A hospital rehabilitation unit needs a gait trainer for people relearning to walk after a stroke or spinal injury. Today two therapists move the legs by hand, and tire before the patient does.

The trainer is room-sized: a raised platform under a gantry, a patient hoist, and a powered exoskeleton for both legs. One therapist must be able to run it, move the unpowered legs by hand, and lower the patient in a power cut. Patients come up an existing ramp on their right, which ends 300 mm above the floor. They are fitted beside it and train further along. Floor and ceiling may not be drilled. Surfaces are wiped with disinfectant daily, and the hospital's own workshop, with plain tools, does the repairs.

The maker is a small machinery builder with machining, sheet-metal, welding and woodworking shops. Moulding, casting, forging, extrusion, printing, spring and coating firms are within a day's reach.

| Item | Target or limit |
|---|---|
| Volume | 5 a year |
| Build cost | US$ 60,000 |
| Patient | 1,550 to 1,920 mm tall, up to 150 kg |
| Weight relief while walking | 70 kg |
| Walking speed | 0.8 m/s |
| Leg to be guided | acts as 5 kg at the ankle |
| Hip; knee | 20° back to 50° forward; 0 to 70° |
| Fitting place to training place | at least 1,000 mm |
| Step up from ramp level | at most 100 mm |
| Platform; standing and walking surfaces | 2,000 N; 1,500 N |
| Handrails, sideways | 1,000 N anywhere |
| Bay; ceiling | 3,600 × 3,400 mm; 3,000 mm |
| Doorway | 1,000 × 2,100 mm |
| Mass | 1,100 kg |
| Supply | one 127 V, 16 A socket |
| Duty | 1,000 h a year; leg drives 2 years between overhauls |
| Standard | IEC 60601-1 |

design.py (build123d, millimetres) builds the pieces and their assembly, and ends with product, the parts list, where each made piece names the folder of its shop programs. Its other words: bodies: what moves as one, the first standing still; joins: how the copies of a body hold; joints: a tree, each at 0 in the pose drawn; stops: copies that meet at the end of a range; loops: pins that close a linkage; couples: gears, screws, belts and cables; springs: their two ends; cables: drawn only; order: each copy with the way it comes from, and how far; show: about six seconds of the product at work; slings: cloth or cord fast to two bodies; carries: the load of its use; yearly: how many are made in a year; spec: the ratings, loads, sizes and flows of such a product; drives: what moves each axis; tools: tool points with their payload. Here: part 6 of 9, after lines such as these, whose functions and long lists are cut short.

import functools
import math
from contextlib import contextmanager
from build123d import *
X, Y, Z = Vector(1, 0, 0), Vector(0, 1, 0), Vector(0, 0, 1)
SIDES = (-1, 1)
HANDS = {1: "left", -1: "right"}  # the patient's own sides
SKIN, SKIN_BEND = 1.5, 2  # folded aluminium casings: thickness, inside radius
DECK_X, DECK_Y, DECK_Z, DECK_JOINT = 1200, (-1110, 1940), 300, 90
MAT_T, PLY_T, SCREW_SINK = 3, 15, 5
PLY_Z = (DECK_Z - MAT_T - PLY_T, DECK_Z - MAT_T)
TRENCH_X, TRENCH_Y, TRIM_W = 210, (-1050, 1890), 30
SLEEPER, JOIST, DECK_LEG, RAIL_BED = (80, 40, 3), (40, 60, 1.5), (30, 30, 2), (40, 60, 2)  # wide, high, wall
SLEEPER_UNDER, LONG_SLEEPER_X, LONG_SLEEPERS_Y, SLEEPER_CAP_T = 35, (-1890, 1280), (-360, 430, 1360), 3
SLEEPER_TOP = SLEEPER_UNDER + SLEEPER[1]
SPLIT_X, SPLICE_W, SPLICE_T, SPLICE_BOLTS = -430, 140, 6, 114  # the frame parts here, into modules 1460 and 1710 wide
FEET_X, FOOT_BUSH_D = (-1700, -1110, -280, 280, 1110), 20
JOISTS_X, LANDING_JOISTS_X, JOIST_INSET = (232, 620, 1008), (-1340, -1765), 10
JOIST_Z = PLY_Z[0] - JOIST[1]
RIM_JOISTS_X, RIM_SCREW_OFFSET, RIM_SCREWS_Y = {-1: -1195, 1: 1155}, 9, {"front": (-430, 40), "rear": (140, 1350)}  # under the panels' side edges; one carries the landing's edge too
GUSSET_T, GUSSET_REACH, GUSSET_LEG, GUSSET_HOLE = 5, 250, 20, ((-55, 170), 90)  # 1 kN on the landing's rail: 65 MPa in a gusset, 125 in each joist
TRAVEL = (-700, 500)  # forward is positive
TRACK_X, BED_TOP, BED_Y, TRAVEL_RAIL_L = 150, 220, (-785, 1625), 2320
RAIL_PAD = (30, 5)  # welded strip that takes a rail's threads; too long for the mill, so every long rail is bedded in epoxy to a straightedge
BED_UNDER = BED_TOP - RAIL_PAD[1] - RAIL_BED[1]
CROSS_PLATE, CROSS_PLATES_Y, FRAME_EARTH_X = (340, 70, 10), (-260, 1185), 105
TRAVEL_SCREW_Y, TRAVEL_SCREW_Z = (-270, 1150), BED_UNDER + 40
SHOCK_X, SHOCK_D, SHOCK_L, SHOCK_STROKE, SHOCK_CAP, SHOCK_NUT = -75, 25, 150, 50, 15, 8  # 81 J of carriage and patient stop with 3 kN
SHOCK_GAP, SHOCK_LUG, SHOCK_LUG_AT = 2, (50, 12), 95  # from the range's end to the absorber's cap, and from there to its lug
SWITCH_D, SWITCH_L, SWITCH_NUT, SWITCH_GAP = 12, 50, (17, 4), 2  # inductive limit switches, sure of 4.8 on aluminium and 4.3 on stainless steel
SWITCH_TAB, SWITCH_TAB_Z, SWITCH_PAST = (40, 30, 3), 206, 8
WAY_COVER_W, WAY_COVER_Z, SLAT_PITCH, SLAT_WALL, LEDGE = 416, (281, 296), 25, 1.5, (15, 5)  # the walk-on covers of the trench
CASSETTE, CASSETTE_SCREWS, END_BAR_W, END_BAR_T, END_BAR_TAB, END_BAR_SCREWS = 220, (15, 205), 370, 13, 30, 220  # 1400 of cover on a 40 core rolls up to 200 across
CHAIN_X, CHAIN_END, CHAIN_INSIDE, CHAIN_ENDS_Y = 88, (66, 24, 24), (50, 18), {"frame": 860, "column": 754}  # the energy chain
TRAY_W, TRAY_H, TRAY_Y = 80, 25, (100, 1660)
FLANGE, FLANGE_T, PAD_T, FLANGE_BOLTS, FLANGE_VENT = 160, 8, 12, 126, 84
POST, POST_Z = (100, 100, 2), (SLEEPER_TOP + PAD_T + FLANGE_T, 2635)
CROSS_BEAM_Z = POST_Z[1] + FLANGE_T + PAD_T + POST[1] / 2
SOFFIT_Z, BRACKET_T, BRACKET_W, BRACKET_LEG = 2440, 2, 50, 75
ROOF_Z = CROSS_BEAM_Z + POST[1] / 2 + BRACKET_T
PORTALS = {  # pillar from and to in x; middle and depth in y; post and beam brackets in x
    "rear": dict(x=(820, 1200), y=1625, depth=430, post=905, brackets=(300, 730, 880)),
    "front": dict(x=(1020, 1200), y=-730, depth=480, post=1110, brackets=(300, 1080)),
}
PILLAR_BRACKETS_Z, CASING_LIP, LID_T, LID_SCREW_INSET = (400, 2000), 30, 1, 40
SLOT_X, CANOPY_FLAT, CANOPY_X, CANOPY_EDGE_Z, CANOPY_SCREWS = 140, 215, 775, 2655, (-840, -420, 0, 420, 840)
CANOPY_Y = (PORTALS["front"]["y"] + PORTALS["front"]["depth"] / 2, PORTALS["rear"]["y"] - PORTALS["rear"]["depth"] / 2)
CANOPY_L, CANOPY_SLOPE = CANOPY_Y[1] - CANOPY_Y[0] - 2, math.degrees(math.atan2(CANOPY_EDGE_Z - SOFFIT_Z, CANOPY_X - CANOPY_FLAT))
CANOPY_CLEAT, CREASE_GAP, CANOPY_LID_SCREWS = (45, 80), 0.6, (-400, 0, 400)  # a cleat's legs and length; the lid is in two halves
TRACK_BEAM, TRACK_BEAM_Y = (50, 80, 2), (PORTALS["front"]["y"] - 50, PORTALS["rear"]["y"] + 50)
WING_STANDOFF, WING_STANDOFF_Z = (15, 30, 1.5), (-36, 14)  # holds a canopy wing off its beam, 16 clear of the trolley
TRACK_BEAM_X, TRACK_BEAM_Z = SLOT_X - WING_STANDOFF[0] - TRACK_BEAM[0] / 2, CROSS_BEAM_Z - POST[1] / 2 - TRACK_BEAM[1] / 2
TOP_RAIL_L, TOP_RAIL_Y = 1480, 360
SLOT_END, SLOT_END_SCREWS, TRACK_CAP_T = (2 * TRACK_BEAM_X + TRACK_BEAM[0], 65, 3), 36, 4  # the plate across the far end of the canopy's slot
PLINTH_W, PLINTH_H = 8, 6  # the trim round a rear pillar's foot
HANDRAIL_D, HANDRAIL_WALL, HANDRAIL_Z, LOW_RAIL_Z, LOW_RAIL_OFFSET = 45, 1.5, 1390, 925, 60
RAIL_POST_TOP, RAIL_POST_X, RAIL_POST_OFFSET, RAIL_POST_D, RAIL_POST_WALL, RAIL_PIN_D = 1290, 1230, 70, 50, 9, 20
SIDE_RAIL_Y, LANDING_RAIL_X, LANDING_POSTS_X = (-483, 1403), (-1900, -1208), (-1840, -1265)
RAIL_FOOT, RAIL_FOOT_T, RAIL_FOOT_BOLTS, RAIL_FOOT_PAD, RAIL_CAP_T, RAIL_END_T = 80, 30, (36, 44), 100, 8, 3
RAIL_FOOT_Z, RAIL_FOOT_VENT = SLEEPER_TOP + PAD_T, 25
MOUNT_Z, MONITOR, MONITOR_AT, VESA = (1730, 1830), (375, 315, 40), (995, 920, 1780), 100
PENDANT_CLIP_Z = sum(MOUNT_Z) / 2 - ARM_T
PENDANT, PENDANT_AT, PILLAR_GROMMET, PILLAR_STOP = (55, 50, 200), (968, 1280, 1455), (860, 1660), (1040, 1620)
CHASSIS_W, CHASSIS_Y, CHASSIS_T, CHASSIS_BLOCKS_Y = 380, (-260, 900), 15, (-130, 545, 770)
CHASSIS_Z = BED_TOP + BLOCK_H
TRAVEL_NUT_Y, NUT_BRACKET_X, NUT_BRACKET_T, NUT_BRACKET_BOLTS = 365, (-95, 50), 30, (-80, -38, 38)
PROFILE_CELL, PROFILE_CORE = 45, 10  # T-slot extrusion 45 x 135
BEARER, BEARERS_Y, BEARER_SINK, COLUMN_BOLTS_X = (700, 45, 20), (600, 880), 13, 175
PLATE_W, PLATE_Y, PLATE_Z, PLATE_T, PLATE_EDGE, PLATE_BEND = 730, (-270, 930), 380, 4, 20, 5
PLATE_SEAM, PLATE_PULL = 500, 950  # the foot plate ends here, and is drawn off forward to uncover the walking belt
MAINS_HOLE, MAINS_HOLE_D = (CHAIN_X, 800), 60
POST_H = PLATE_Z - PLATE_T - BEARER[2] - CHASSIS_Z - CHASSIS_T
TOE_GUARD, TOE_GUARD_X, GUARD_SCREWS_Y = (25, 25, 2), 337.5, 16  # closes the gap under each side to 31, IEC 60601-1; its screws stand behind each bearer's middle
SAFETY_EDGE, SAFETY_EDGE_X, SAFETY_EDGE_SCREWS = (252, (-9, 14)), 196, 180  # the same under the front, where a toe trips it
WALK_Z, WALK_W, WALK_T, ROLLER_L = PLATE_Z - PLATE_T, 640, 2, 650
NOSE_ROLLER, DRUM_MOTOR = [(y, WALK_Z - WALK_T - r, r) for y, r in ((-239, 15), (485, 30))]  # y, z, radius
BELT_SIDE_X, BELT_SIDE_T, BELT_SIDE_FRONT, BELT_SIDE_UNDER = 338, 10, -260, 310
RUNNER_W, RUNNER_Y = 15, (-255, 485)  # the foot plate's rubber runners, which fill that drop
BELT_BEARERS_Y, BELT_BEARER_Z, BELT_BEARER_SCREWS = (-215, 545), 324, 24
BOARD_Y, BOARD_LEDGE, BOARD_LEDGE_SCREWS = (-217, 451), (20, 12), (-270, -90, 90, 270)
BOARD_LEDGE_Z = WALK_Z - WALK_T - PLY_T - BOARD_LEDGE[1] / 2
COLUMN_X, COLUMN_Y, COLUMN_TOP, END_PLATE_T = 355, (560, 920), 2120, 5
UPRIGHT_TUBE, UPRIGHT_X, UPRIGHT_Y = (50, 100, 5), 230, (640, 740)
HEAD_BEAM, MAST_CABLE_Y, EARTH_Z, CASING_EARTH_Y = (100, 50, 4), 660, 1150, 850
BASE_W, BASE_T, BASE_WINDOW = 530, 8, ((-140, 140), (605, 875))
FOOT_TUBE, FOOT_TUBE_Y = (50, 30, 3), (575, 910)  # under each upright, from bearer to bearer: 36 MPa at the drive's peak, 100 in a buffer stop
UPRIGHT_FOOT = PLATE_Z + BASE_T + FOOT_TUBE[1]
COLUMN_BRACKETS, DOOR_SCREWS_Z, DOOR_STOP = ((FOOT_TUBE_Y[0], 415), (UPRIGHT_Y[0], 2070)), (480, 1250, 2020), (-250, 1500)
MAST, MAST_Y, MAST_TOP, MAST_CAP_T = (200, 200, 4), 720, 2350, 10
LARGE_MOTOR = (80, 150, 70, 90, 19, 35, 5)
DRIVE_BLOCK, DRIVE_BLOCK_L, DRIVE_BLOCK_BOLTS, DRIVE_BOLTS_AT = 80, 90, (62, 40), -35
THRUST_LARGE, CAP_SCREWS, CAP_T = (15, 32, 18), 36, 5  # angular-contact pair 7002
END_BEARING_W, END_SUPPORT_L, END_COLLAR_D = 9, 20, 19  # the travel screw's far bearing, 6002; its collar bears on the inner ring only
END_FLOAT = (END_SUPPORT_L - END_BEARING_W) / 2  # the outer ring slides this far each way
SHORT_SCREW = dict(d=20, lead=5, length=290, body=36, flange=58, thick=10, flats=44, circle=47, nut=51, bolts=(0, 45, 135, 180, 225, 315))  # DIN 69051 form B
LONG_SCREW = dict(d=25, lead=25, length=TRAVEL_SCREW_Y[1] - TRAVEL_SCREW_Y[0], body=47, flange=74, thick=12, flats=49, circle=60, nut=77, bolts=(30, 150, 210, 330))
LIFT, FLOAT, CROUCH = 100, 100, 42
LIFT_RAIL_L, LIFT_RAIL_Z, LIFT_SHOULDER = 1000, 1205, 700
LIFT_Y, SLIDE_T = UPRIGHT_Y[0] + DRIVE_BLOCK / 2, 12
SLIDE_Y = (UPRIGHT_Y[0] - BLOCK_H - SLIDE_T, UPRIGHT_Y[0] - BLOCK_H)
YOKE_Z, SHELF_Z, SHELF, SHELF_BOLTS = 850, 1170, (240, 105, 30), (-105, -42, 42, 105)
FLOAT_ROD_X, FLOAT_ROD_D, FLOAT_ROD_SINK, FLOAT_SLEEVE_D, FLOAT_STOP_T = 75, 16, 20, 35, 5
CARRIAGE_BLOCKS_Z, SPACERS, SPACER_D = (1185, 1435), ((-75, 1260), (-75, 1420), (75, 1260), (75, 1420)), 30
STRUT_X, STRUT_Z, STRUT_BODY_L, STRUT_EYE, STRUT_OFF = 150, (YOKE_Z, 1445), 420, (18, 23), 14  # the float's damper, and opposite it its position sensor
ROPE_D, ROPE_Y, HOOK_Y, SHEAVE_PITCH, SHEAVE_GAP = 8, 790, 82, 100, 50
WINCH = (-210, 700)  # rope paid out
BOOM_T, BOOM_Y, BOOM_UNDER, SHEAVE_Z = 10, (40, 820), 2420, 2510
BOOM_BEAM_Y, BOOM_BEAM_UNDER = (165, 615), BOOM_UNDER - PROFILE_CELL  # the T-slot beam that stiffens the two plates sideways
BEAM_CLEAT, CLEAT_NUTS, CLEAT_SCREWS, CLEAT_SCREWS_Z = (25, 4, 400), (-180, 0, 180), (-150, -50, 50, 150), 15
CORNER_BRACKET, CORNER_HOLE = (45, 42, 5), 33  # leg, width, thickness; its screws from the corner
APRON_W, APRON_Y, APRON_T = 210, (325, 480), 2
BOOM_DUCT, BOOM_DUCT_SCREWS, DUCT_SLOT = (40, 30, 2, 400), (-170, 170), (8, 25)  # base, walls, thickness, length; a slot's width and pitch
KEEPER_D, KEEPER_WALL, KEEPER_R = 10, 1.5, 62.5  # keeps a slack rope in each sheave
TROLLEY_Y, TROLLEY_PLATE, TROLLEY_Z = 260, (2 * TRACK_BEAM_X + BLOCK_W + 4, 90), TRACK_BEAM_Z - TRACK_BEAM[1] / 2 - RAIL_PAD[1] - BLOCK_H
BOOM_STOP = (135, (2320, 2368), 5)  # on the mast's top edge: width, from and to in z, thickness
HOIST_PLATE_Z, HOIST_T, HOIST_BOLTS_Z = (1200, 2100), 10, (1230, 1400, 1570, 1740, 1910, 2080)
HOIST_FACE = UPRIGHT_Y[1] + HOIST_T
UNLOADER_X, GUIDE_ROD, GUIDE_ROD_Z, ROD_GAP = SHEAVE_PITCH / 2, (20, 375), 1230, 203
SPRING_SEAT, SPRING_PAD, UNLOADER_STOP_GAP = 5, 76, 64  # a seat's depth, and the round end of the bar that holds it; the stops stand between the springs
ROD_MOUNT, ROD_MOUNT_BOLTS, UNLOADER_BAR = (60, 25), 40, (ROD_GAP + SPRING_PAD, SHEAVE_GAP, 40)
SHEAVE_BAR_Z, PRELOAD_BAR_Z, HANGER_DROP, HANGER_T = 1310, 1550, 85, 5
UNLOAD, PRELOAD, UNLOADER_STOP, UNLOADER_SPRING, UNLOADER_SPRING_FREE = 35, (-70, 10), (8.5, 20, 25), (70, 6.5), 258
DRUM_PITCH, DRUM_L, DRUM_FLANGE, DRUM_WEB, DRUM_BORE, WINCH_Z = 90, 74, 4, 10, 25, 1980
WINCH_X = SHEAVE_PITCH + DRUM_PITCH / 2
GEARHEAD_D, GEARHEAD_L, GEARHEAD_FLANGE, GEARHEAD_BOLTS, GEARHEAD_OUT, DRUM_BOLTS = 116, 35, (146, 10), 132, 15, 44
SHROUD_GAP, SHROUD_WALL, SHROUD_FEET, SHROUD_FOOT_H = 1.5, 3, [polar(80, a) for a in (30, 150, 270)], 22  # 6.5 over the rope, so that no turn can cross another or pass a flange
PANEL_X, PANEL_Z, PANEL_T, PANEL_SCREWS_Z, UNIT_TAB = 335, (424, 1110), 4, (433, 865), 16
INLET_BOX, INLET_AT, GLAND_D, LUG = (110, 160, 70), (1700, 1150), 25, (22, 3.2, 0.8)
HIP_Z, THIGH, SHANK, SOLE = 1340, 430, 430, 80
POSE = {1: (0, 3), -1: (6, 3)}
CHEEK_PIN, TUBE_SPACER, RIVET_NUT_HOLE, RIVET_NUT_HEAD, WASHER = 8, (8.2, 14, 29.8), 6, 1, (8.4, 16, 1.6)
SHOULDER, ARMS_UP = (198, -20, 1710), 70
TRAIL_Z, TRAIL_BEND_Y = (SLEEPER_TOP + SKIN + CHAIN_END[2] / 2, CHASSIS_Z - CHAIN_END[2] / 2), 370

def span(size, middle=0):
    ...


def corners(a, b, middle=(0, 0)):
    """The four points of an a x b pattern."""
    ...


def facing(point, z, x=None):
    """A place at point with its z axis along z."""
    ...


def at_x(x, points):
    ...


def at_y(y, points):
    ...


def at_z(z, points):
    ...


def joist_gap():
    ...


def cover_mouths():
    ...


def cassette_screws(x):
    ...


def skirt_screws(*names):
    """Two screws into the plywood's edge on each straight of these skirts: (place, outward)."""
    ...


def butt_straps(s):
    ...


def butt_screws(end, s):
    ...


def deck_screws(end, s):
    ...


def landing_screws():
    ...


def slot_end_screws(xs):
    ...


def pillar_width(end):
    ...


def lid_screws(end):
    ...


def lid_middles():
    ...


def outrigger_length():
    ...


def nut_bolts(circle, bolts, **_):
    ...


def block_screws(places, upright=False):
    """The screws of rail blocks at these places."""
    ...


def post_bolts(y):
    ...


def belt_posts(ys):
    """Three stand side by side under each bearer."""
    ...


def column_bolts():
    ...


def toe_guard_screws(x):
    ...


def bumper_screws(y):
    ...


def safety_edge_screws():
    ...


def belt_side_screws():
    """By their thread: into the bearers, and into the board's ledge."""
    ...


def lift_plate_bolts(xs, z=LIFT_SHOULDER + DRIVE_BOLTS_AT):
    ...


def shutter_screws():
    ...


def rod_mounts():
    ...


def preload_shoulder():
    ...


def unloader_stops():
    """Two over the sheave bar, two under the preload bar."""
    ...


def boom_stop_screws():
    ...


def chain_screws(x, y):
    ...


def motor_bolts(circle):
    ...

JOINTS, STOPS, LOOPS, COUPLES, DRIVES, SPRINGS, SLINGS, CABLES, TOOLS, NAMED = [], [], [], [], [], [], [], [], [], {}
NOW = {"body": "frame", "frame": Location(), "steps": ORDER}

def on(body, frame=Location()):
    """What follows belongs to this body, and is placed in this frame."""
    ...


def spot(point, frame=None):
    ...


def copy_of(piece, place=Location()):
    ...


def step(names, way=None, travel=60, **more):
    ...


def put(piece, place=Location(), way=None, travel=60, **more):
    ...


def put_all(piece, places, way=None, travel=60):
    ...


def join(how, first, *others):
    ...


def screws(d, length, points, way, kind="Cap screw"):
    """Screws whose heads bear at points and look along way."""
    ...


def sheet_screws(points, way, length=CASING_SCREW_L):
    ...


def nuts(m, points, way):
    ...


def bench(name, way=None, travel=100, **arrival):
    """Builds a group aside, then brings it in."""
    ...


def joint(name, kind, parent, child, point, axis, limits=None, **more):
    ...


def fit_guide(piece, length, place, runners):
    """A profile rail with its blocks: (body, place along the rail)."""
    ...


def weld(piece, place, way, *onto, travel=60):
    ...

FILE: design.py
def handrail_seats():
    """Each handrail post's pad, the turn of its foot, and the turn of the post."""
    return [(RAIL_POST_X, y, 0, 0) for y in LONG_SLEEPERS_Y], [(x, LONG_SLEEPERS_Y[-1], 180, 90) for x in LANDING_POSTS_X]


def weld_module(s):
    """The deck's frame on one side of its bolted split, MIG-welded."""
    middle, rows = SLEEPER_TOP - SLEEPER[1] / 2, sorted([p["y"] for p in PORTALS.values()] + list(LONG_SLEEPERS_Y))
    short, long = ("Portal sleeper", "Long sleeper") if s > 0 else ("Portal sleeper end", "Landing sleeper")
    here = lambda xs: [x for x in xs if s * (x - SPLIT_X) > 0]
    sleepers = dict(zip(rows, step([copy_of(long if y in LONG_SLEEPERS_Y else short, Pos(0, y, middle)) for y in rows])))
    legs = lambda piece, x, ys: [weld(piece, Pos(x, y, SLEEPER_TOP), Z, sleepers[y]) for y in ys]
    joists = {x: weld("Deck joist", Pos(x, 0, JOIST_Z + JOIST[1] / 2) * Rot(0, 180 * (x < 0), 0), Z, *legs("Deck leg", x, rows[::2])) for x in here([side * x for x in JOISTS_X for side in SIDES])}
    for x in [*here(LANDING_JOISTS_X), RIM_JOISTS_X[s]]:
        joists[x] = weld("Landing joist", Pos(x, 0, JOIST_Z + JOIST[1] / 2), Z, *legs("Deck leg", x, LONG_SLEEPERS_Y))
    feet = {y: [x for x in here(FEET_X) if y in LONG_SLEEPERS_Y or x > -DECK_X] for y in rows}
    for y, beam in sleepers.items():
        weld("Splice plate", facing((SPLIT_X, y, middle), X * s), X * -s, beam)
        join("weld", beam, *put_all("Foot bush", [Pos(x, y, SLEEPER_UNDER) for x in feet[y]], Z))
        if y in LONG_SLEEPERS_Y:
            weld("Sleeper cap", facing((LONG_SLEEPER_X[s > 0], y, middle), X * s), X * s, beam)
    for p in PORTALS.values():
        for x in here(span(2 * p["post"])):
            weld("Post pad", Pos(x, p["y"], SLEEPER_TOP), Z, sleepers[p["y"]])
    for x, y, _, _ in handrail_seats()[s < 0]:
        seat = weld("Handrail pad", Pos(x, y, SLEEPER_TOP), Z, sleepers[y])
        if s < 0:
            nearest = min(LANDING_JOISTS_X, key=lambda other: abs(other - x))
            weld("Landing gusset", Pos(x + math.copysign(RAIL_FOOT_PAD + GUSSET_T, nearest - x) / 2, y, 0), Z, sleepers[y], seat, joists[nearest], travel=DECK_Z)
    if s > 0:
        weld("Trench tray", Pos(CHAIN_X, 0, SLEEPER_TOP), Z, *[sleepers[y] for y in rows if y > TRAY_Y[0]])
        beds = [weld("Rail bed", Pos(x, sum(BED_Y) / 2, BED_UNDER + RAIL_BED[1] / 2), Z, *legs("Bed leg", x, rows[:-1])) for x in span(2 * TRACK_X)]
        weld_trench(beds, [joists[x] for x in span(2 * JOISTS_X[0])])
    for y, xs in feet.items():
        for x in xs:
            step([copy_of("Levelling stud", Pos(x, y, 0))], -Z)
    return rows


def shock_places():
    """At each end of the travel, the face that the nut bracket strikes."""
    faces = (TRAVEL_NUT_Y - NUT_BRACKET_T - TRAVEL[1] - SHOCK_GAP, TRAVEL_NUT_Y - TRAVEL[0] + SHOCK_GAP)
    return [facing((SHOCK_X, y, TRAVEL_SCREW_Z), Y * s) for s, y in zip(SIDES, faces)]


def travel_switches():
    """Each is covered by the chassis just past its range."""
    return [((RAIL_BED[0] + SWITCH_TAB[0]) / 2 - TRACK_X, edge - end + s * SWITCH_PAST) for s, edge, end in zip(SIDES, CHASSIS_Y, TRAVEL[::-1])]


def weld_trench(beds, joists):
    for s, bed, beam in zip(SIDES, beds, joists):
        weld("Bed pad", Pos(s * TRACK_X, sum(BED_Y) / 2, BED_TOP), Z, bed)
        weld("Cover ledge", Pos(s * (joist_gap() - LEDGE[0]) / 2, 0, WAY_COVER_Z[0]), Z, beam)
    for s, y, shock, switch, end in zip(SIDES, CROSS_PLATES_Y, shock_places(), travel_switches(), TRENCH_Y):
        plate = join("weld", put("Cross plate", Pos(0, y, BED_UNDER - CROSS_PLATE[2]), X, 400), *beds)
        weld("Shock lug", Pos(*spot((0, 0, SHOCK_LUG_AT + SHOCK_LUG[1] / 2), shock)), Z, plate)
        weld("Switch tab", Pos(*switch, SWITCH_TAB_Z), Z, beds[0])
        join("weld", put("Cross joist", Pos(0, end + s * JOIST[0] / 2, JOIST_Z + JOIST[1] / 2), Z, 80), *joists)


def build_deck_frame():
    """The two modules are bolted together and levelled in the room."""
    on("frame")
    rows = weld_module(1)
    with bench("landing module", -X):
        weld_module(-1)
    bolts = [(y, SLEEPER_TOP - SLEEPER[1] / 2) for row in rows for y in span(SPLICE_BOLTS, row)]
    screws(10, 30, at_x(SPLIT_X + SPLICE_T, bolts), X, "Button screw")
    nuts(10, at_x(SPLIT_X - SPLICE_T, bolts), -X)


def lay_deck():
    on("frame")
    for s in SIDES:
        with bench(f"front panel {HANDS[s]}", Z):
            panels = [put(f"Front panel {HANDS[s]}", Pos(0, 0, PLY_Z[0]))]
            put_all("Butt strap", [Pos(*p) for p in at_z(PLY_Z[0] - PLY_T, butt_straps(s))], -Z)
            sheet_screws(at_z(PLY_Z[1] - SCREW_SINK, butt_screws("front", s)), Z, 25)
        panels.append(put(f"Rear panel {HANDS[s]}", Pos(0, 0, PLY_Z[0]), Z))
        sheet_screws(at_z(PLY_Z[1] - SCREW_SINK, deck_screws("front", s) + deck_screws("rear", s) + butt_screws("rear", s)), Z, 25)
        NAMED[f"{HANDS[s]} mat"] = join("glue", put("Deck mat", Pos(0, 0, DECK_Z - MAT_T / 2) * Rot(0, 90 - 90 * s, 0), Z), *panels)
        join("glue", put("Trench trim", Pos(s * (TRENCH_X + TRIM_W / 2), 0, PLY_Z[1]), Z), *panels)


def lay_landing():
    on("frame")
    panel = put("Landing panel", Pos(0, 0, PLY_Z[0]), Z)
    sheet_screws(at_z(PLY_Z[1] - SCREW_SINK, landing_screws()), Z, 25)
    join("glue", put("Landing mat", Pos(0, 0, DECK_Z - MAT_T / 2), Z), panel)
    fit_skirt("Landing skirt", -X)


def fit_skirt(name, way):
    put(name, way=way, travel=750)
    for place, out in skirt_screws(name):
        sheet_screws([place + out * SKIN], out, 25)


def raise_gantry():
    half = POST[0] / 2
    for end, p in PORTALS.items():
        on("frame", Pos(0, p["y"], 0))
        for s in SIDES:
            x = s * p["post"]
            with bench(f"{end} post {HANDS[s]}", Z, 300):
                post = put("Post", Pos(x, 0, POST_Z[0]))
                weld("Post flange", Pos(x, 0, POST_Z[0] - FLANGE_T), -Z, post)
                weld("Post flange", Pos(x, 0, POST_Z[1]), Z, post)
                for z in PILLAR_BRACKETS_Z:
                    weld(f"{end.title()} pillar bracket", facing((s * sum(p["x"]) / 2, half, z), Y), Y, post)
                if (end, s) == ("rear", 1):
                    seat = facing((x, -half, sum(MOUNT_Z) / 2), -Y)
                    weld("Outrigger plate", seat * Pos(0, 0, outrigger_length()), -Y, weld("Outrigger", seat, -Y, post))
            screws(12, 20, at_z(POST_Z[0], corners(FLANGE_BOLTS, FLANGE_BOLTS, (x, 0))), Z)
        with bench(f"{end} beam", Z):
            beam = put(f"{end.title()} beam", Pos(0, 0, CROSS_BEAM_Z))
            for s in SIDES:
                weld("Post pad", Pos(s * p["post"], 0, POST_Z[1] + FLANGE_T), -Z, beam)
                join("weld", put("Beam crush tube", Pos(s * TRACK_BEAM_X, 0, CROSS_BEAM_Z - half), Z, 110), beam)
                for x in p["brackets"]:
                    weld(f"{end.title()} beam bracket", facing((s * x, 0, CROSS_BEAM_Z + half), Z, Y), Z, beam)
        for s in SIDES:
            screws(12, 20, at_z(POST_Z[1], corners(FLANGE_BOLTS, FLANGE_BOLTS, (s * p["post"], 0))), -Z)
    on("frame")
    under = TRACK_BEAM_Z - TRACK_BEAM[1] / 2
    for x in span(2 * TRACK_BEAM_X):
        with bench(f"track beam {HANDS[1 if x > 0 else -1]}", -Z):
            track = join("weld", put("Track beam", Pos(x, 0, TRACK_BEAM_Z)), *put_all("Track crush tube", [Pos(x, p["y"], under) for p in PORTALS.values()], Z, 90))
            weld("Track pad", Pos(x, TOP_RAIL_Y, under), -Z, track)
            weld("Track cap", Pos(x, TRACK_BEAM_Y[1], 0), Y, track)
            out = X if x > 0 else -X
            for y in CANOPY_SCREWS:
                weld("Wing standoff", Pos(out * (SLOT_X - WING_STANDOFF[0] / 2) + (0, sum(CANOPY_Y) / 2 + y, TRACK_BEAM_Z)), out, track)
        screws(10, 200, [(x, p["y"], CROSS_BEAM_Z + half) for p in PORTALS.values()], Z)
        nuts(10, [(x, p["y"], under) for p in PORTALS.values()], -Z)
        fit_guide("Top rail", TOP_RAIL_L, facing((x, TOP_RAIL_Y, under - RAIL_PAD[1]), -Z, Y), [("column", TROLLEY_Y - TOP_RAIL_Y)])
    put("Slot end plate", Pos(0, TRACK_BEAM_Y[1], 0), -Y)
    screws(5, 12, at_y(TRACK_BEAM_Y[1] - SLOT_END[2], slot_end_screws(span(2 * TRACK_BEAM_X))), -Y)

def clad_gantry():
    for end, p in PORTALS.items():
        w, d = pillar_width(end) / 2, p["depth"] / 2
        on("frame", Pos(0, p["y"], 0))
        for piece in ("Rear corner casing", "Rear beam casing") if end == "rear" else ("Front beam casing",):
            for s in SIDES:
                put(piece, Pos(0, 0, SOFFIT_Z) * Rot(0, 0, 90 - 90 * s), path=[[0, 0, -330], [-s * 420, 0, 0], [0, math.copysign(600, p["y"]), 0]])
        for s in SIDES:
            on("frame", Pos(s * sum(p["x"]) / 2, p["y"], 0))
            for side in SIDES:
                kind, place = "Monitor" if (end, s, side) == ("rear", 1, 1) else end.title(), Pos(0, 0, DECK_Z) * Rot(0, 0, 90 - 90 * side)
                with bench(f"{end} {HANDS[s]} pillar {HANDS[side]} half", Y * -side, 2 * d):
                    join("glue", put(f"{kind} pillar side", place), put(f"{kind} pillar casing", place, Y * -side))
                    if kind == "Monitor":
                        fit_stop_button((PILLAR_STOP[0] - sum(p["x"]) / 2, -d, PILLAR_STOP[1]), -Y)
            for side in SIDES:
                sheet_screws([(side * w, side * y, z) for y in (0, d - CASING_LIP + 12) for z in PILLAR_BRACKETS_Z], X * side)
        on("frame", Pos(0, p["y"], 0))
        for side in SIDES:
            sheet_screws([(s * x, side * d, CROSS_BEAM_Z) for s in SIDES for x in p["brackets"]], Y * side)
        put(f"{end.title()} beam lid", Pos(0, 0, ROOF_Z), Z, 330)
        sheet_screws(at_z(ROOF_Z + LID_T, lid_screws(end)), Z)
    on("frame", Pos(0, sum(CANOPY_Y) / 2, 0))
    for s in SIDES:
        place = Pos(0, 0, SOFFIT_Z) * Rot(0, 0, 90 - 90 * s)
        with bench(f"{HANDS[s]} canopy wing", path=[[0, 0, -120], [s * 700, 0, 0]]):
            sheets = put("Slot lip", place), put("Canopy wing", place * Pos(CANOPY_FLAT, 0, 0) * Rot(0, -CANOPY_SLOPE, 0), X * s)
            for cleat in put_all("Canopy cleat", [place * Pos(CANOPY_FLAT, y, 0) for y in CANOPY_SCREWS], Z):
                join("glue", cleat, *sheets)
        sheet_screws([(s * (SLOT_X + SKIN), y, TRACK_BEAM_Z) for y in CANOPY_SCREWS], X * s)
    put_all("Canopy lid", [Pos(0, y, ROOF_Z) for y in lid_middles()], Z)
    for s in SIDES:
        sheet_screws([(s * (CANOPY_X + LID_T), middle + y, ROOF_Z - 18) for middle in lid_middles() for y in CANOPY_LID_SCREWS], X * s)
    on("frame")
    for s in SIDES:
        join("glue", put("Pillar plinth", Pos(s * PORTALS["rear"]["x"][0], CANOPY_Y[1], DECK_Z + PLINTH_H / 2) * Rot(0, 90 - 90 * s, 0), -Y, 500), NAMED[f"{HANDS[s]} mat"])
    for name, way in (("Front skirt", -Y), ("Side skirt", X), ("Rear skirt", Y)):
        fit_skirt(name, way)


def fit_handrails():
    """Each run is TIG-welded and polished on the bench, then bolted down."""
    on("frame")
    runs = zip(handrail_seats(), ("Side handrail", "Landing handrail"), (Y, X), (-X, -Y), (SIDE_RAIL_Y, LANDING_RAIL_X), (X * RAIL_POST_X, Y * (LONG_SLEEPERS_Y[-1] + RAIL_POST_OFFSET)))
    for seats, piece, along, inward, ends, line in runs:
        with bench(piece.lower(), -inward, 150):
            axes = [(line + Z * HANDRAIL_Z, -Z), (line + inward * LOW_RAIL_OFFSET + Z * LOW_RAIL_Z, -inward)]
            rails, studs = [put(piece, facing(axes[0][0], along, axes[0][1]))], []
            for x, y, foot_turn, post_turn in seats:
                foot = Pos(x, y, 0) * Rot(0, 0, foot_turn)
                base = (foot * Pos(0, -RAIL_POST_OFFSET, 0)).position
                stem = weld("Handrail stem", Pos(base + Z * RAIL_POST_TOP), -Z, rails[0])
                cap = weld("Handrail cap", Pos(base + Z * RAIL_POST_TOP), -Z, stem)
                post = weld("Handrail post", Pos(base + Z * (RAIL_FOOT_Z + RAIL_FOOT_T)) * Rot(0, 0, post_turn), -Z, cap)
                weld("Handrail foot", foot * Pos(0, 0, RAIL_FOOT_Z), -Z, post)
                studs.append(weld("Handrail stud", facing(base + inward * 10 + Z * LOW_RAIL_Z, inward), inward, post))
            rails.append(weld(piece, facing(axes[1][0], along, axes[1][1]), inward, *studs))
            for rail, (axis, _) in zip(rails, axes):
                for s, end in zip(SIDES, ends):
                    weld("Handrail end", facing(axis + along * end, along * s), along * s, rail)
        for x, y, _, _ in seats:
            screws(8, 40, at_z(RAIL_FOOT_Z + RAIL_FOOT_T, corners(*RAIL_FOOT_BOLTS, (x, y))), Z)


def fit_monitor():
    on("frame")
    x, face = PORTALS["rear"]["post"], CANOPY_Y[1]
    put("Grommet", facing((PILLAR_GROMMET[0], face, PILLAR_GROMMET[1]), Y), -Y)
    side, (y, z) = PORTALS["rear"]["x"][1], INLET_AT
    put("Inlet box", Pos(side, y, z) * Rot(0, 0, -90), X)
    sheet_screws([(side + 2, y, v) for v in span(INLET_BOX[1] + UNIT_TAB, z)], X)
    put("Monitor arm", Pos(x, face, sum(MOUNT_Z) / 2), -Y)
    screws(6, 12, [(x, face - 4, z) for z in MOUNT_Z], -Y)
    step([copy_of(piece, Pos(*MONITOR_AT)) for piece in ("Monitor", "Monitor screen")], -Y)
    screws(4, 10, at_y(MONITOR_AT[1] + MONITOR[2] / 2 + 3, corners(VESA, VESA, MONITOR_AT[::2])), Y, "Button screw")
    on("pendant", Pos(*PENDANT_AT))
    step([copy_of(piece) for piece in ("Pendant", "Pendant face")], -Z)
    joint("pendant", "cord", "frame", "pendant", (0, 0, PENDANT_CLIP_Z - PENDANT_AT[2]), -Z, (-100, 0), holds_by="hand")


# ---------------------------------------------------------------- assembly of carriage, column and hoist

def fit_motor(place, fixed, turning, way, piece="Axis motor"):
    frame = NOW["frame"]
    on(turning, frame)
    rotor = copy_of(f"{piece} rotor", place)
    on(fixed, frame)
    stator = step([copy_of(piece, place), rotor], way)[0]
    on(fixed, frame * place)
    screws(5, 20, at_z(-7, motor_bolts(LARGE_MOTOR[3])), -Z)
    on(fixed, frame)
    return stator, rotor


def build_screw_drive(name, frame, stem, size, fixed, mover, nut_at, rating):
    """Motor, coupling, bearing block, screw and nut of one axis; the joint runs along the frame's z."""
    spindle = f"{name} screw"
    on(fixed, frame)
    put("Drive block")
    fit_bearing("Large thrust", Pos(0, 0, -THRUST_LARGE[2]), fixed, spindle, Z)
    put("Bearing cap", way=Z)
    screws(4, 16, at_z(CAP_T, corners(CAP_SCREWS, CAP_SCREWS)), Z)
    on(mover, frame)
    nut = copy_of(f"{stem} ball nut", Pos(0, 0, nut_at))
    on(spindle, frame)
    screw = copy_of(f"{stem} screw")
    step([screw, nut], Z)
    put("Large lock nut", facing((0, 0, -THRUST_LARGE[2]), -Z), -Z, 90)
    coupling = put("Coupling", way=-Z, travel=70)
    stator, rotor = fit_motor(Pos(0, 0, -DRIVE_BLOCK_L), fixed, spindle, -Z)
    join("clamp", coupling, screw, rotor)
    joint(spindle, "hinge", fixed, spindle, (0, 0, 0), Z)
    COUPLES.append({"follows": spindle, "drive": name, "ratio": -360 / size["lead"], "between": [screw, nut], "unit": True})
    DRIVES.append({"joint": name, "by": [stator, rotor], "brake": True, **rating})


def bolt_drive_block(body, frame):
    on(body, frame)
    screws(6, 90, at_y(DRIVE_BLOCK / 2, corners(*DRIVE_BLOCK_BOLTS, (0, DRIVE_BOLTS_AT))), Y)


def fit_earth(name, point, way, toward, through=0):
    """A ring terminal on bare metal under a screw of its own; on a sheet, under a nut."""
    point, seat = Vector(point), facing(point, way, toward)
    if through:
        screws(5, 12, [point - way * through], -way)
    put("Earth lug", seat, way, 20)
    if through:
        nuts(5, [point + way * LUG[2]], way)
    else:
        screws(5, 12, [point + way * LUG[2]], way)
    NAMED[f"{name} earth"] = via(NOW["body"], *[(LUG[0] + more, 0, LUG[1]) for more in (0, 30)], frame=seat)


def fit_limit_switch(face, way, wall):
    """A switch whose face looks along way, clamped in a wall that lies between two depths behind that face."""
    face = Vector(face)
    put("Limit switch", facing(face, way), -way)
    for s, depth in zip((1, -1), wall):
        put("Switch nut", facing(face - way * depth, way * s), way * s, depth if s > 0 else SWITCH_L)


def build_track():
    on("frame")
    middle = sum(BED_Y) / 2
    fit_earth("frame", (FRAME_EARTH_X, CROSS_PLATES_Y[1], BED_UNDER), Z, Y)
    put("Chain end", Pos(CHAIN_X, CHAIN_ENDS_Y["frame"], TRAIL_Z[0]), Z)
    sheet_screws(at_z(TRAIL_Z[0] + CHAIN_END[2] / 4, chain_screws(CHAIN_X, CHAIN_ENDS_Y["frame"])), Z, 25)
    face = CHASSIS_Z - SWITCH_GAP
    for place in travel_switches():
        fit_limit_switch((*place, face), Z, (face - SWITCH_TAB_Z - SWITCH_TAB[2], face - SWITCH_TAB_Z))
    for place in shock_places():
        on("frame", place)
        step([copy_of("Shock absorber")], -Z, SHOCK_L)
        for z, way in ((SHOCK_LUG_AT, -Z), (SHOCK_LUG_AT + SHOCK_LUG[1], Z)):
            put("Shock nut", facing((0, 0, z), way), way, 115)
    on("frame")
    for s in SIDES:
        fit_guide("Travel rail", TRAVEL_RAIL_L, facing((s * TRACK_X, middle, BED_TOP), Z, Y), [("column", y - middle) for y in CHASSIS_BLOCKS_Y])
    axis, nut_at, length = facing((0, TRAVEL_SCREW_Y[1], TRAVEL_SCREW_Z), -Y), TRAVEL_SCREW_Y[1] - TRAVEL_NUT_Y, LONG_SCREW["length"]
    with bench("travel drive", Z, 120):
        build_screw_drive("travel", axis, "Long", LONG_SCREW, "frame", "column", nut_at, dict(rated=540, peak=1080, speed=600))
        on("column", axis)
        put("Nut bracket", Pos(0, 0, nut_at), Z, length - nut_at + 20)
        screws(6, 25, at_z(nut_at - LONG_SCREW["thick"], nut_bolts(**LONG_SCREW)), -Z)
        _, inner = fit_bearing("End bearing", Pos(0, 0, length + END_FLOAT), "frame", "travel screw", Z)
        join("press", inner, "Long screw-1")
        on("travel screw", axis)
        join("snap", put("Circlip", Pos(0, 0, length + END_FLOAT + END_BEARING_W), Z, 20), "Long screw-1")
        on("frame", axis)
        put("End support", Pos(0, 0, length), Z)  # the outer ring floats in it
    bolt_drive_block("frame", axis)
    screws(6, 90, [(x, DRIVE_BLOCK / 2, length + END_SUPPORT_L / 2) for x in span(DRIVE_BLOCK_BOLTS[0])], Y)
    on("column")
    joint("travel", "slide", "frame", "column", (TRACK_X, CHASSIS_BLOCKS_Y[0], CHASSIS_Z), -Y, TRAVEL)
    top = CHASSIS_Z + CHASSIS_T
    with bench("chassis", Z):
        put("Chassis", Pos(0, 0, CHASSIS_Z))
        put("Chain end", Pos(CHAIN_X, CHAIN_ENDS_Y["column"], TRAIL_Z[1]), -Z)
        screws(4, 30, at_z(CHASSIS_Z - CHAIN_END[2], chain_screws(CHAIN_X, CHAIN_ENDS_Y["column"])), -Z)
    screws(5, 20, at_z(top, block_screws([(s * TRACK_X, y) for s in SIDES for y in CHASSIS_BLOCKS_Y], True)), Z)
    screws(8, 30, [(x, TRAVEL_NUT_Y - NUT_BRACKET_T / 2, top) for x in NUT_BRACKET_BOLTS], Z)
    for s, piece, edge, mouth in zip(SIDES, ("Front way cover", "Rear way cover"), CHASSIS_Y, cover_mouths()):
        at_edge, at_mouth = (Pos(0, y, 0) * Rot(0, 0, 90 - 90 * s) for y in (edge, mouth))
        on("column", at_edge)
        bar = copy_of("Cover end bar")
        on("frame", at_mouth)
        _, band, _ = step([copy_of("Cover cassette"), copy_of(piece), bar], Z, 200)
        SLINGS.append([join("glue", band, bar), "frame", "column"])
        for side in SIDES:
            screws(6, 12, cassette_screws(side * (joist_gap() / 2 + JOIST[2])), X * side)
        on("column", at_edge)
        screws(6, 20, [(x, -END_BAR_TAB / 2, top + 4) for x in span(END_BAR_SCREWS)], Z)


def build_carriage():
    on("column")
    top, under = CHASSIS_Z + CHASSIS_T, PLATE_Z - PLATE_T
    low = top + POST_H
    put_all("Slotted post", [Pos(0, y, top) for y in BEARERS_Y], Z)
    put_all("Column spacer", [Pos(*p) for p in at_z(top, column_bolts())], Z)
    with bench("bearers", Z, 100):
        put_all("Bearer", [Pos(0, y, under) for y in BEARERS_Y])
        for s in SIDES:
            put("Toe guard", Pos(s * TOE_GUARD_X, 0, low - TOE_GUARD[1] / 2), -Z)
            screws(4, 10, at_z(low - TOE_GUARD[2], toe_guard_screws(s * TOE_GUARD_X)), -Z, "Button screw")
    screws(8, 110, at_z(under - BEARER_SINK, [p for y in BEARERS_Y for p in post_bolts(y)]), Z)


def build_walking_belt():
    on("column")
    top, face, outside = BELT_BEARER_Z + BEARER[2] / 2, BELT_BEARERS_Y[0] - BEARER[1] / 2, BELT_SIDE_X + BELT_SIDE_T
    for foot in at_z(CHASSIS_Z + CHASSIS_T, belt_posts(BELT_BEARERS_Y)):
        put("Belt post", Pos(*foot), Z)
    put_all("Belt bearer", [Pos(0, y, top) for y in BELT_BEARERS_Y], Z)
    screws(6, 70, at_z(top - BEARER_SINK, belt_posts(BELT_BEARERS_Y)), Z)
    put_all("Safety edge", [facing((s * SAFETY_EDGE_X, face, BELT_BEARER_Z), Y) for s in SIDES], -Y)
    screws(4, 10, [(x, face - TOE_GUARD[2], BELT_BEARER_Z) for x in safety_edge_screws()], -Y, "Button screw")
    rollers = {}
    with bench("walking belt", Z, 100):
        join("glue", put("Running board", Pos(0, 0, WALK_Z - WALK_T)), *put_all("Board ledge", [Pos(x, sum(BOARD_Y) / 2, BOARD_LEDGE_Z) for x in span(2 * BELT_SIDE_X - BOARD_LEDGE[0])], -Z))
        for s in SIDES:
            put("Belt side", Pos(s * (BELT_SIDE_X + BELT_SIDE_T / 2), 0, 0), X * s)
            screws(5, 20, at_x(s * outside, belt_side_screws()[5]), X * s)
            if s < 0:
                for name, shell, shaft, (y, z, _) in (("walking belt", "Drum motor shell", "Drum motor", DRUM_MOTOR), ("nose roller", "Nose roller", "Nose axle", NOSE_ROLLER)):
                    on(shell.lower())
                    turning = copy_of(shell, Pos(0, y, z))
                    on("column")
                    rollers[name] = step([copy_of(shaft, Pos(0, y, z)), turning], X)
                    joint(name, "hinge", "column", shell.lower(), (0, y, z), -X)
                belt = put("Walking belt", way=X, travel=2 * outside)
        for s in SIDES:
            put("Clamp washer", facing((s * outside, *DRUM_MOTOR[:2]), X * s), X * s, 20)
            screws(8, 20, [(s * (outside + WASHER[2]), *DRUM_MOTOR[:2])], X * s)
        screws(5, 30, [(x, BELT_SIDE_FRONT, NOSE_ROLLER[1]) for x in span(BELT_SIDE_X + outside)], -Y)  # they tension and track the belt
    for s in SIDES:
        screws(6, 25, at_x(s * outside, belt_side_screws()[6]), X * s)
    COUPLES.append({"follows": "nose roller", "drive": "walking belt", "between": [rollers["nose roller"][1], rollers["walking belt"][1]], "belt": belt})
    DRIVES.append({"joint": "walking belt", "by": rollers["walking belt"], "rated": 6, "peak": 15, "speed": 1800})


def crouch():
    """The pelvis goes right down only with the legs drawn up."""
    return {f"{hand} {axis}": angle for s, hand in HANDS.items() for axis, angle in (("arm", ARMS_UP), ("hip", CROUCH - POSE[s][0]), ("knee", CROUCH - POSE[s][1]))}


def build_column():
    on("column", Pos(0, 0, PLATE_Z))
    with bench("column plate", Z):
        plate = put("Column plate")
        put("Safety bumper", Pos(0, PLATE_Y[1], 0), Y)
        screws(5, 12, bumper_screws(PLATE_Y[1] - PLATE_T), -Y)
    on("foot plate", Pos(0, 0, PLATE_Z))
    with bench("foot plate", Z):
        join("glue", put("Foot plate"), *put_all("Plate runner", [Pos(x, 0, -PLATE_T) for x in span(2 * BELT_SIDE_X + RUNNER_W)], -Z))
    joint("foot plate", "slide", "column", "foot plate", (0, 0, 0), -Y, (0, PLATE_PULL), loose=True)
    on("column")
    foot = PLATE_Z + BASE_T
    with bench("column frame", Z):  # MIG-welded
        base = put("Column base", Pos(0, 0, PLATE_Z))
        feet = [weld("Column foot", Pos(s * UPRIGHT_X, 0, foot + FOOT_TUBE[1] / 2), Z, base) for s in SIDES]
        uprights = [weld("Column upright", Pos(s * UPRIGHT_X, sum(UPRIGHT_Y) / 2, UPRIGHT_FOOT), Z, tube) for s, tube in zip(SIDES, feet)]
        tie = weld("Head beam", Pos(0, sum(UPRIGHT_Y) / 2, COLUMN_TOP - END_PLATE_T - HEAD_BEAM[1] / 2), Z, *uprights)
        top = weld("Column top", Pos(0, 0, COLUMN_TOP - END_PLATE_T), Z, tie, *uprights)
        weld("Mast cap", Pos(0, MAST_Y, MAST_TOP), Z, weld("Mast", Pos(0, MAST_Y, COLUMN_TOP), Z, top))
        for piece, place, onto in zip(("Column bracket", "Facet bracket"), at_x(0, COLUMN_BRACKETS), (feet, uprights)):
            weld(piece, facing(place, -Y), -Y, *onto)
    screws(10, 140, at_z(foot, column_bolts()), Z)  # through base, column plate, bearer and spacer into the chassis
    join("press", put("Cable gland", Pos(*MAINS_HOLE, PLATE_Z), Z), plate)
    for s in SIDES:
        fit_guide("Lift rail", LIFT_RAIL_L, facing((s * UPRIGHT_X, UPRIGHT_Y[0], LIFT_RAIL_Z), -Y, Z), [("yoke", YOKE_Z - LIFT_RAIL_Z), *[("pelvis", z - LIFT_RAIL_Z) for z in CARRIAGE_BLOCKS_Z]])
    put("Lift plate", Pos(0, UPRIGHT_Y[0], LIFT_SHOULDER + DRIVE_BOLTS_AT), -Y)
    screws(5, 18, at_y(UPRIGHT_Y[0] - SLIDE_T, lift_plate_bolts(span(2 * UPRIGHT_X))), -Y)

    axis, half = Pos(0, LIFT_Y, LIFT_SHOULDER), SHELF[2] / 2
    rods = lambda z: [Pos(x, 0, z) for x in span(2 * FLOAT_ROD_X)]
    with bench("lift and float", Y, 200):
        build_screw_drive("lift", axis, "Short", SHORT_SCREW, "column", "yoke", YOKE_Z - half - LIFT_SHOULDER, dict(rated=2700, peak=5400, speed=100))
        on("yoke", Pos(0, LIFT_Y, 0))
        put("Yoke shelf", Pos(0, 0, YOKE_Z), Z, 170)
        screws(6, 25, at_z(YOKE_Z - half - SHORT_SCREW["thick"], nut_bolts(**SHORT_SCREW)), -Z)
        on("lift screw", axis)
        put("Float stop", Pos(0, 0, SHORT_SCREW["length"]), Z)  # keeps the nut on the screw
        screws(8, 20, [(0, 0, SHORT_SCREW["length"] + FLOAT_STOP_T)], Z)
        on("yoke", Pos(0, LIFT_Y, 0))
        put_all("Float rod", rods(YOKE_Z + half - FLOAT_ROD_SINK), Z)
        screws(8, 25, [p.position for p in rods(YOKE_Z - half)], -Z)
        sleeves = put_all("Float sleeve", rods(YOKE_Z + half), Z, 440)
        springs = put_all("Float spring", rods(YOKE_Z + half), Z, 440)
        SPRINGS.extend({"copy": spring, "from": ["yoke", spot((x, 0, YOKE_Z + half))], "to": ["pelvis", spot((x, 0, SHELF_Z - half))]} for spring, x in zip(springs, span(2 * FLOAT_ROD_X)))
        on("pelvis", Pos(0, LIFT_Y, 0))
        with bench("carriage shelf", Z, 140):
            shelf = put("Carriage shelf", Pos(0, 0, SHELF_Z))
            join("press", shelf, *put_all("Float bush", rods(SHELF_Z - 12.5), Z))
        on("yoke", Pos(0, LIFT_Y, 0))
        washers = put_all("Float stop", rods(SHELF_Z + half + FLOAT), Z)
        screws(8, 20, [p.position for p in rods(SHELF_Z + half + FLOAT + FLOAT_STOP_T)], Z)
    bolt_drive_block("column", axis)
    for body, piece, place, shelf_z, blocks in (("yoke", "Yoke plate", Pos(0, SLIDE_Y[0], YOKE_Z), YOKE_Z, [YOKE_Z]), ("pelvis", "Carriage plate", Location(), SHELF_Z, CARRIAGE_BLOCKS_Z)):
        on(body)
        put(piece, place, -Y)
        screws(5, 18, at_y(SLIDE_Y[0], block_screws([(s * UPRIGHT_X, z) for s in SIDES for z in blocks], True)), -Y)
        screws(8, 30, [(x, SLIDE_Y[0], shelf_z) for x in SHELF_BOLTS], -Y)
    face = SLIDE_Y[0] - TUBE_SPACER[2] - SKIN
    put_all("Tube spacer", [facing(p, -Y) for p in at_y(SLIDE_Y[0], shutter_screws())], -Y)
    put_all("Slot shutter", [Pos(x, face, HIP_Z) for x, _ in SPACERS[::2]], -Y)
    screws(8, 40, at_y(face, shutter_screws()), -Y)
    for s, piece in zip(SIDES, ("Float sensor", "Float damper")):  # the damper gives 0.4 of critical damping at the float's 1.25 Hz
        ends, halves = list(zip(("yoke", "pelvis"), (piece, f"{piece} rod"), STRUT_Z)), []
        for body, name, z in ends:
            on(body)
            halves.append(copy_of(name, Pos(s * STRUT_X, SLIDE_Y[0] - STRUT_OFF, z)))
        step(halves, -Y)
        for body, _, z in ends:
            on(body)
            screws(8, 40, [(s * STRUT_X, SLIDE_Y[0] - STRUT_EYE[1], z)], -Y)
    joint("lift", "slide", "column", "yoke", (UPRIGHT_X, SLIDE_Y[1], YOKE_Z), Z, span(2 * LIFT), after=crouch())
    joint("float", "slide", "yoke", "pelvis", (FLOAT_ROD_X, LIFT_Y, SHELF_Z), Z, span(2 * FLOAT), after={"lift": LIFT})
    STOPS.extend([{"joint": "float", "at": -FLOAT, "between": [shelf, sleeves[0]]}, {"joint": "float", "at": FLOAT, "between": [shelf, washers[0]]}])


def fit_sheave(name, place, body, way, hub="Sheave hub"):
    on(name)
    wheel = copy_of("Sheave", place)
    on(body)
    step([wheel, copy_of(hub, place)], way, 150)
    on(body, place)
    joint(name, "hinge", body, name, (0, 0, 0), Z)
    on(body)


def fit_keeper(middle, along, plate, way):
    outside = SHEAVE_GAP / 2 + plate
    put("Rope keeper", facing(middle - along * (SHEAVE_GAP / 2), along), way)
    screws(6, 90 if plate == BOOM_T else 70, [middle - along * outside], -along)
    nuts(6, [middle + along * outside], along)


def build_hoist():
    on("column")
    half, frame = UNLOADER_BAR[2] / 2, Pos(UNLOADER_X, ROPE_Y, 0)
    axis = facing((UNLOADER_X, ROPE_Y, preload_shoulder()), -Z, -X)
    rods = lambda z: [Pos(x, 0, z) for x in span(ROD_GAP)]
    with bench("hoist", Y, 250):
        put("Hoist plate")
        with bench("unloader", Y):
            build_screw_drive("preload", axis, "Short", SHORT_SCREW, "column", "preload bar", preload_shoulder() - PRELOAD_BAR_Z - half, dict(rated=2700, peak=5400, speed=250))
            on("preload bar", frame)
            with bench("preload bar", -Z, 220):
                join("press", put("Preload bar", Pos(0, 0, PRELOAD_BAR_Z) * Rot(180, 0, 0)), *put_all("Guide bush", rods(PRELOAD_BAR_Z - 14), -Z))
            screws(6, 25, at_z(PRELOAD_BAR_Z + half + SHORT_SCREW["thick"], nut_bolts(**SHORT_SCREW)), Z)
            on("column", frame)
            put_all("Guide rod", rods(GUIDE_ROD_Z), -Z, 130)
            on("sheave bar", frame)
            low, high = SHEAVE_BAR_Z + half - SPRING_SEAT, PRELOAD_BAR_Z - half + SPRING_SEAT
            springs = put_all("Unloader spring", rods(low), -Z, 320)
            SPRINGS.extend({"copy": spring, "from": ["sheave bar", spot((x, 0, low))], "to": ["preload bar", spot((x, 0, high))]} for spring, x in zip(springs, span(ROD_GAP)))
            with bench("sheave bar", -Z, 120):
                bar = join("press", put("Sheave bar", Pos(0, 0, SHEAVE_BAR_Z)), *put_all("Guide bush", rods(SHEAVE_BAR_Z - 16), Z))
            on("column")
            mounts = [put("Rod mount", Pos(x, ROPE_Y, z) * Rot(0, 180 * (z > SHEAVE_BAR_Z), 0), Z if z > SHEAVE_BAR_Z else -Z, 30) for x, z in rod_mounts()]
            screws(6, 12, at_y(ROPE_Y + GUIDE_ROD[0] / 2 + 12, rod_mounts()), Y)
        screws(6, 70, [(u, ROPE_Y + 20, z) for x, z in rod_mounts() for u in span(ROD_MOUNT_BOLTS, x)], Y)
        stops = put_all("Unloader stop", [facing(p, Y) for p in at_y(HOIST_FACE, unloader_stops())], Y, 100)
        screws(8, 40, at_y(HOIST_FACE + 25, unloader_stops()), Y)
        bolt_drive_block("column", axis)

        on("drum", winch := facing((WINCH_X, HOIST_FACE, WINCH_Z), Y))
        output = copy_of("Gearhead output")
        on("winch rotor", winch)
        generator = copy_of("Gearhead input")
        on("column", winch)
        step([copy_of("Gearhead"), generator, output], Z)
        screws(6, 20, at_z(GEARHEAD_FLANGE[1], motor_bolts(GEARHEAD_BOLTS)), Z)
        stator, rotor = fit_motor(Pos(0, 0, -GEARHEAD_L), "column", "winch rotor", -Z, "Winch motor")
        join("clamp", generator, rotor)
        on("drum", winch)
        drum = put("Drum", Pos(0, 0, GEARHEAD_OUT), Z)
        screws(8, 20, at_z(GEARHEAD_OUT + DRUM_WEB, motor_bolts(DRUM_BOLTS)), Z)
        on("column", winch)
        put("Drum shroud", way=Z, travel=100)
        screws(5, 30, at_z(SHROUD_FOOT_H, SHROUD_FEET), Z)
        joint("drum", "hinge", "column", "drum", (0, 0, GEARHEAD_OUT), -Z, [round(360 * mm / (math.pi * DRUM_PITCH)) for mm in WINCH])
        joint("winch rotor", "hinge", "column", "winch rotor", (0, 0, -GEARHEAD_L), -Z)

        on("sheave bar")
        axle = Vector(UNLOADER_X, ROPE_Y, SHEAVE_BAR_Z - HANGER_DROP)
        outside = SHEAVE_GAP / 2 + HANGER_T
        for s in SIDES:
            put("Sheave hanger", Pos(UNLOADER_X, ROPE_Y + s * (SHEAVE_GAP + HANGER_T) / 2, SHEAVE_BAR_Z), Y * s)
            screws(8, 20, [(x, ROPE_Y + s * outside, SHEAVE_BAR_Z) for x in span(40, UNLOADER_X)], Y * s)
        fit_sheave("moving sheave", facing(axle, Y), "sheave bar", -Z)
        screws(12, 90, [axle - Y * outside], -Y)
        nuts(12, [axle + Y * outside], Y)
        fit_keeper(axle - Z * KEEPER_R, Y, HANGER_T, -Z)
    on("column")
    screws(5, 16, [(s * UPRIGHT_X, HOIST_FACE, z) for s in SIDES for z in HOIST_BOLTS_Z], Y)
    joint("preload", "slide", "column", "preload bar", (UNLOADER_X + ROD_GAP / 2, ROPE_Y, PRELOAD_BAR_Z), -Z, [-z for z in PRELOAD[::-1]])
    joint("unloader", "slide", "column", "sheave bar", (UNLOADER_X + ROD_GAP / 2, ROPE_Y, SHEAVE_BAR_Z), Z, span(2 * UNLOAD), holds_by="load")
    STOPS.extend([{"joint": "unloader", "at": -UNLOAD, "between": [bar, mounts[0]]}, {"joint": "unloader", "at": UNLOAD, "between": [bar, stops[0]]}])
    COUPLES.append({"follows": "winch rotor", "drive": "drum", "ratio": -100, "between": [generator, output], "unit": True})
    COUPLES.append({"follows": "rope", "drive": "drum", "ratio": math.pi * DRUM_PITCH / 360, "drum": drum})
    DRIVES.append({"joint": "drum", "by": [stator, rotor], "rated": 137, "peak": 330, "speed": 64, "brake": True})  # 150 kg at 50 mm/s

def fit_boom_beam():
    middle, level, flank, outside = sum(BOOM_BEAM_Y) / 2, BOOM_BEAM_UNDER + PROFILE_CELL / 2, 1.5 * PROFILE_CELL, SHEAVE_GAP / 2 + BOOM_T
    t, heel = CORNER_BRACKET[2], MAST_Y - MAST[1] / 2
    brackets = [(x, y, BOOM_BEAM_UNDER) for y in (APRON_Y[0], heel - BOOM_STOP[2]) for x, _ in boom_stop_screws()]
    under, over = [(x, y - CORNER_HOLE) for x, y, _ in brackets], [(s * PROFILE_CELL, middle + y) for s in SIDES for y in CLEAT_NUTS]
    flanks = [(middle + y, level) for y in BOOM_DUCT_SCREWS]
    put("Boom stop", Pos(0, heel, 0), -Y)
    with bench("boom beam", -Z, 80):
        put("Boom beam", facing((0, BOOM_BEAM_Y[0], level), Y))
        put_all("Slot nut", [facing(p, -Z) for p in at_z(BOOM_BEAM_UNDER, under)] + [Pos(*p) for p in at_z(BOOM_UNDER, over)]
                + [facing(p, X * s, Z) for s in SIDES for p in at_x(s * flank, flanks)], -Y, BOOM_BEAM_Y[1] - BOOM_BEAM_Y[0])
        for s in SIDES:
            put("Beam cleat", Pos(s * outside, middle, BOOM_UNDER) * Rot(0, 0, 90 - 90 * s), Z)
            put("Boom duct", facing((s * flank, middle, level), X * s, Z), X * s)
            screws(5, 12, at_x(s * (flank + BOOM_DUCT[2]), flanks), X * s)
        screws(5, 16, at_z(BOOM_UNDER + BEAM_CLEAT[1], over), Z)
        put_all("Corner bracket", [Pos(*p) for p in brackets], -Z)
        screws(5, 16, at_z(BOOM_BEAM_UNDER - t, under), -Z)
    screws(5, 16, at_y(heel - BOOM_STOP[2] - t, boom_stop_screws()), -Y)
    for s in SIDES:
        screws(5, 12, [(s * (outside + BEAM_CLEAT[1]), middle + y, BOOM_UNDER + CLEAT_SCREWS_Z) for y in CLEAT_SCREWS], X * s)
    put("Boom apron", way=-Z)
    screws(5, 16, at_y(APRON_Y[0] - t, boom_stop_screws()), -Y)
    nuts(5, at_y(APRON_Y[0] + APRON_T, boom_stop_screws()), Y)
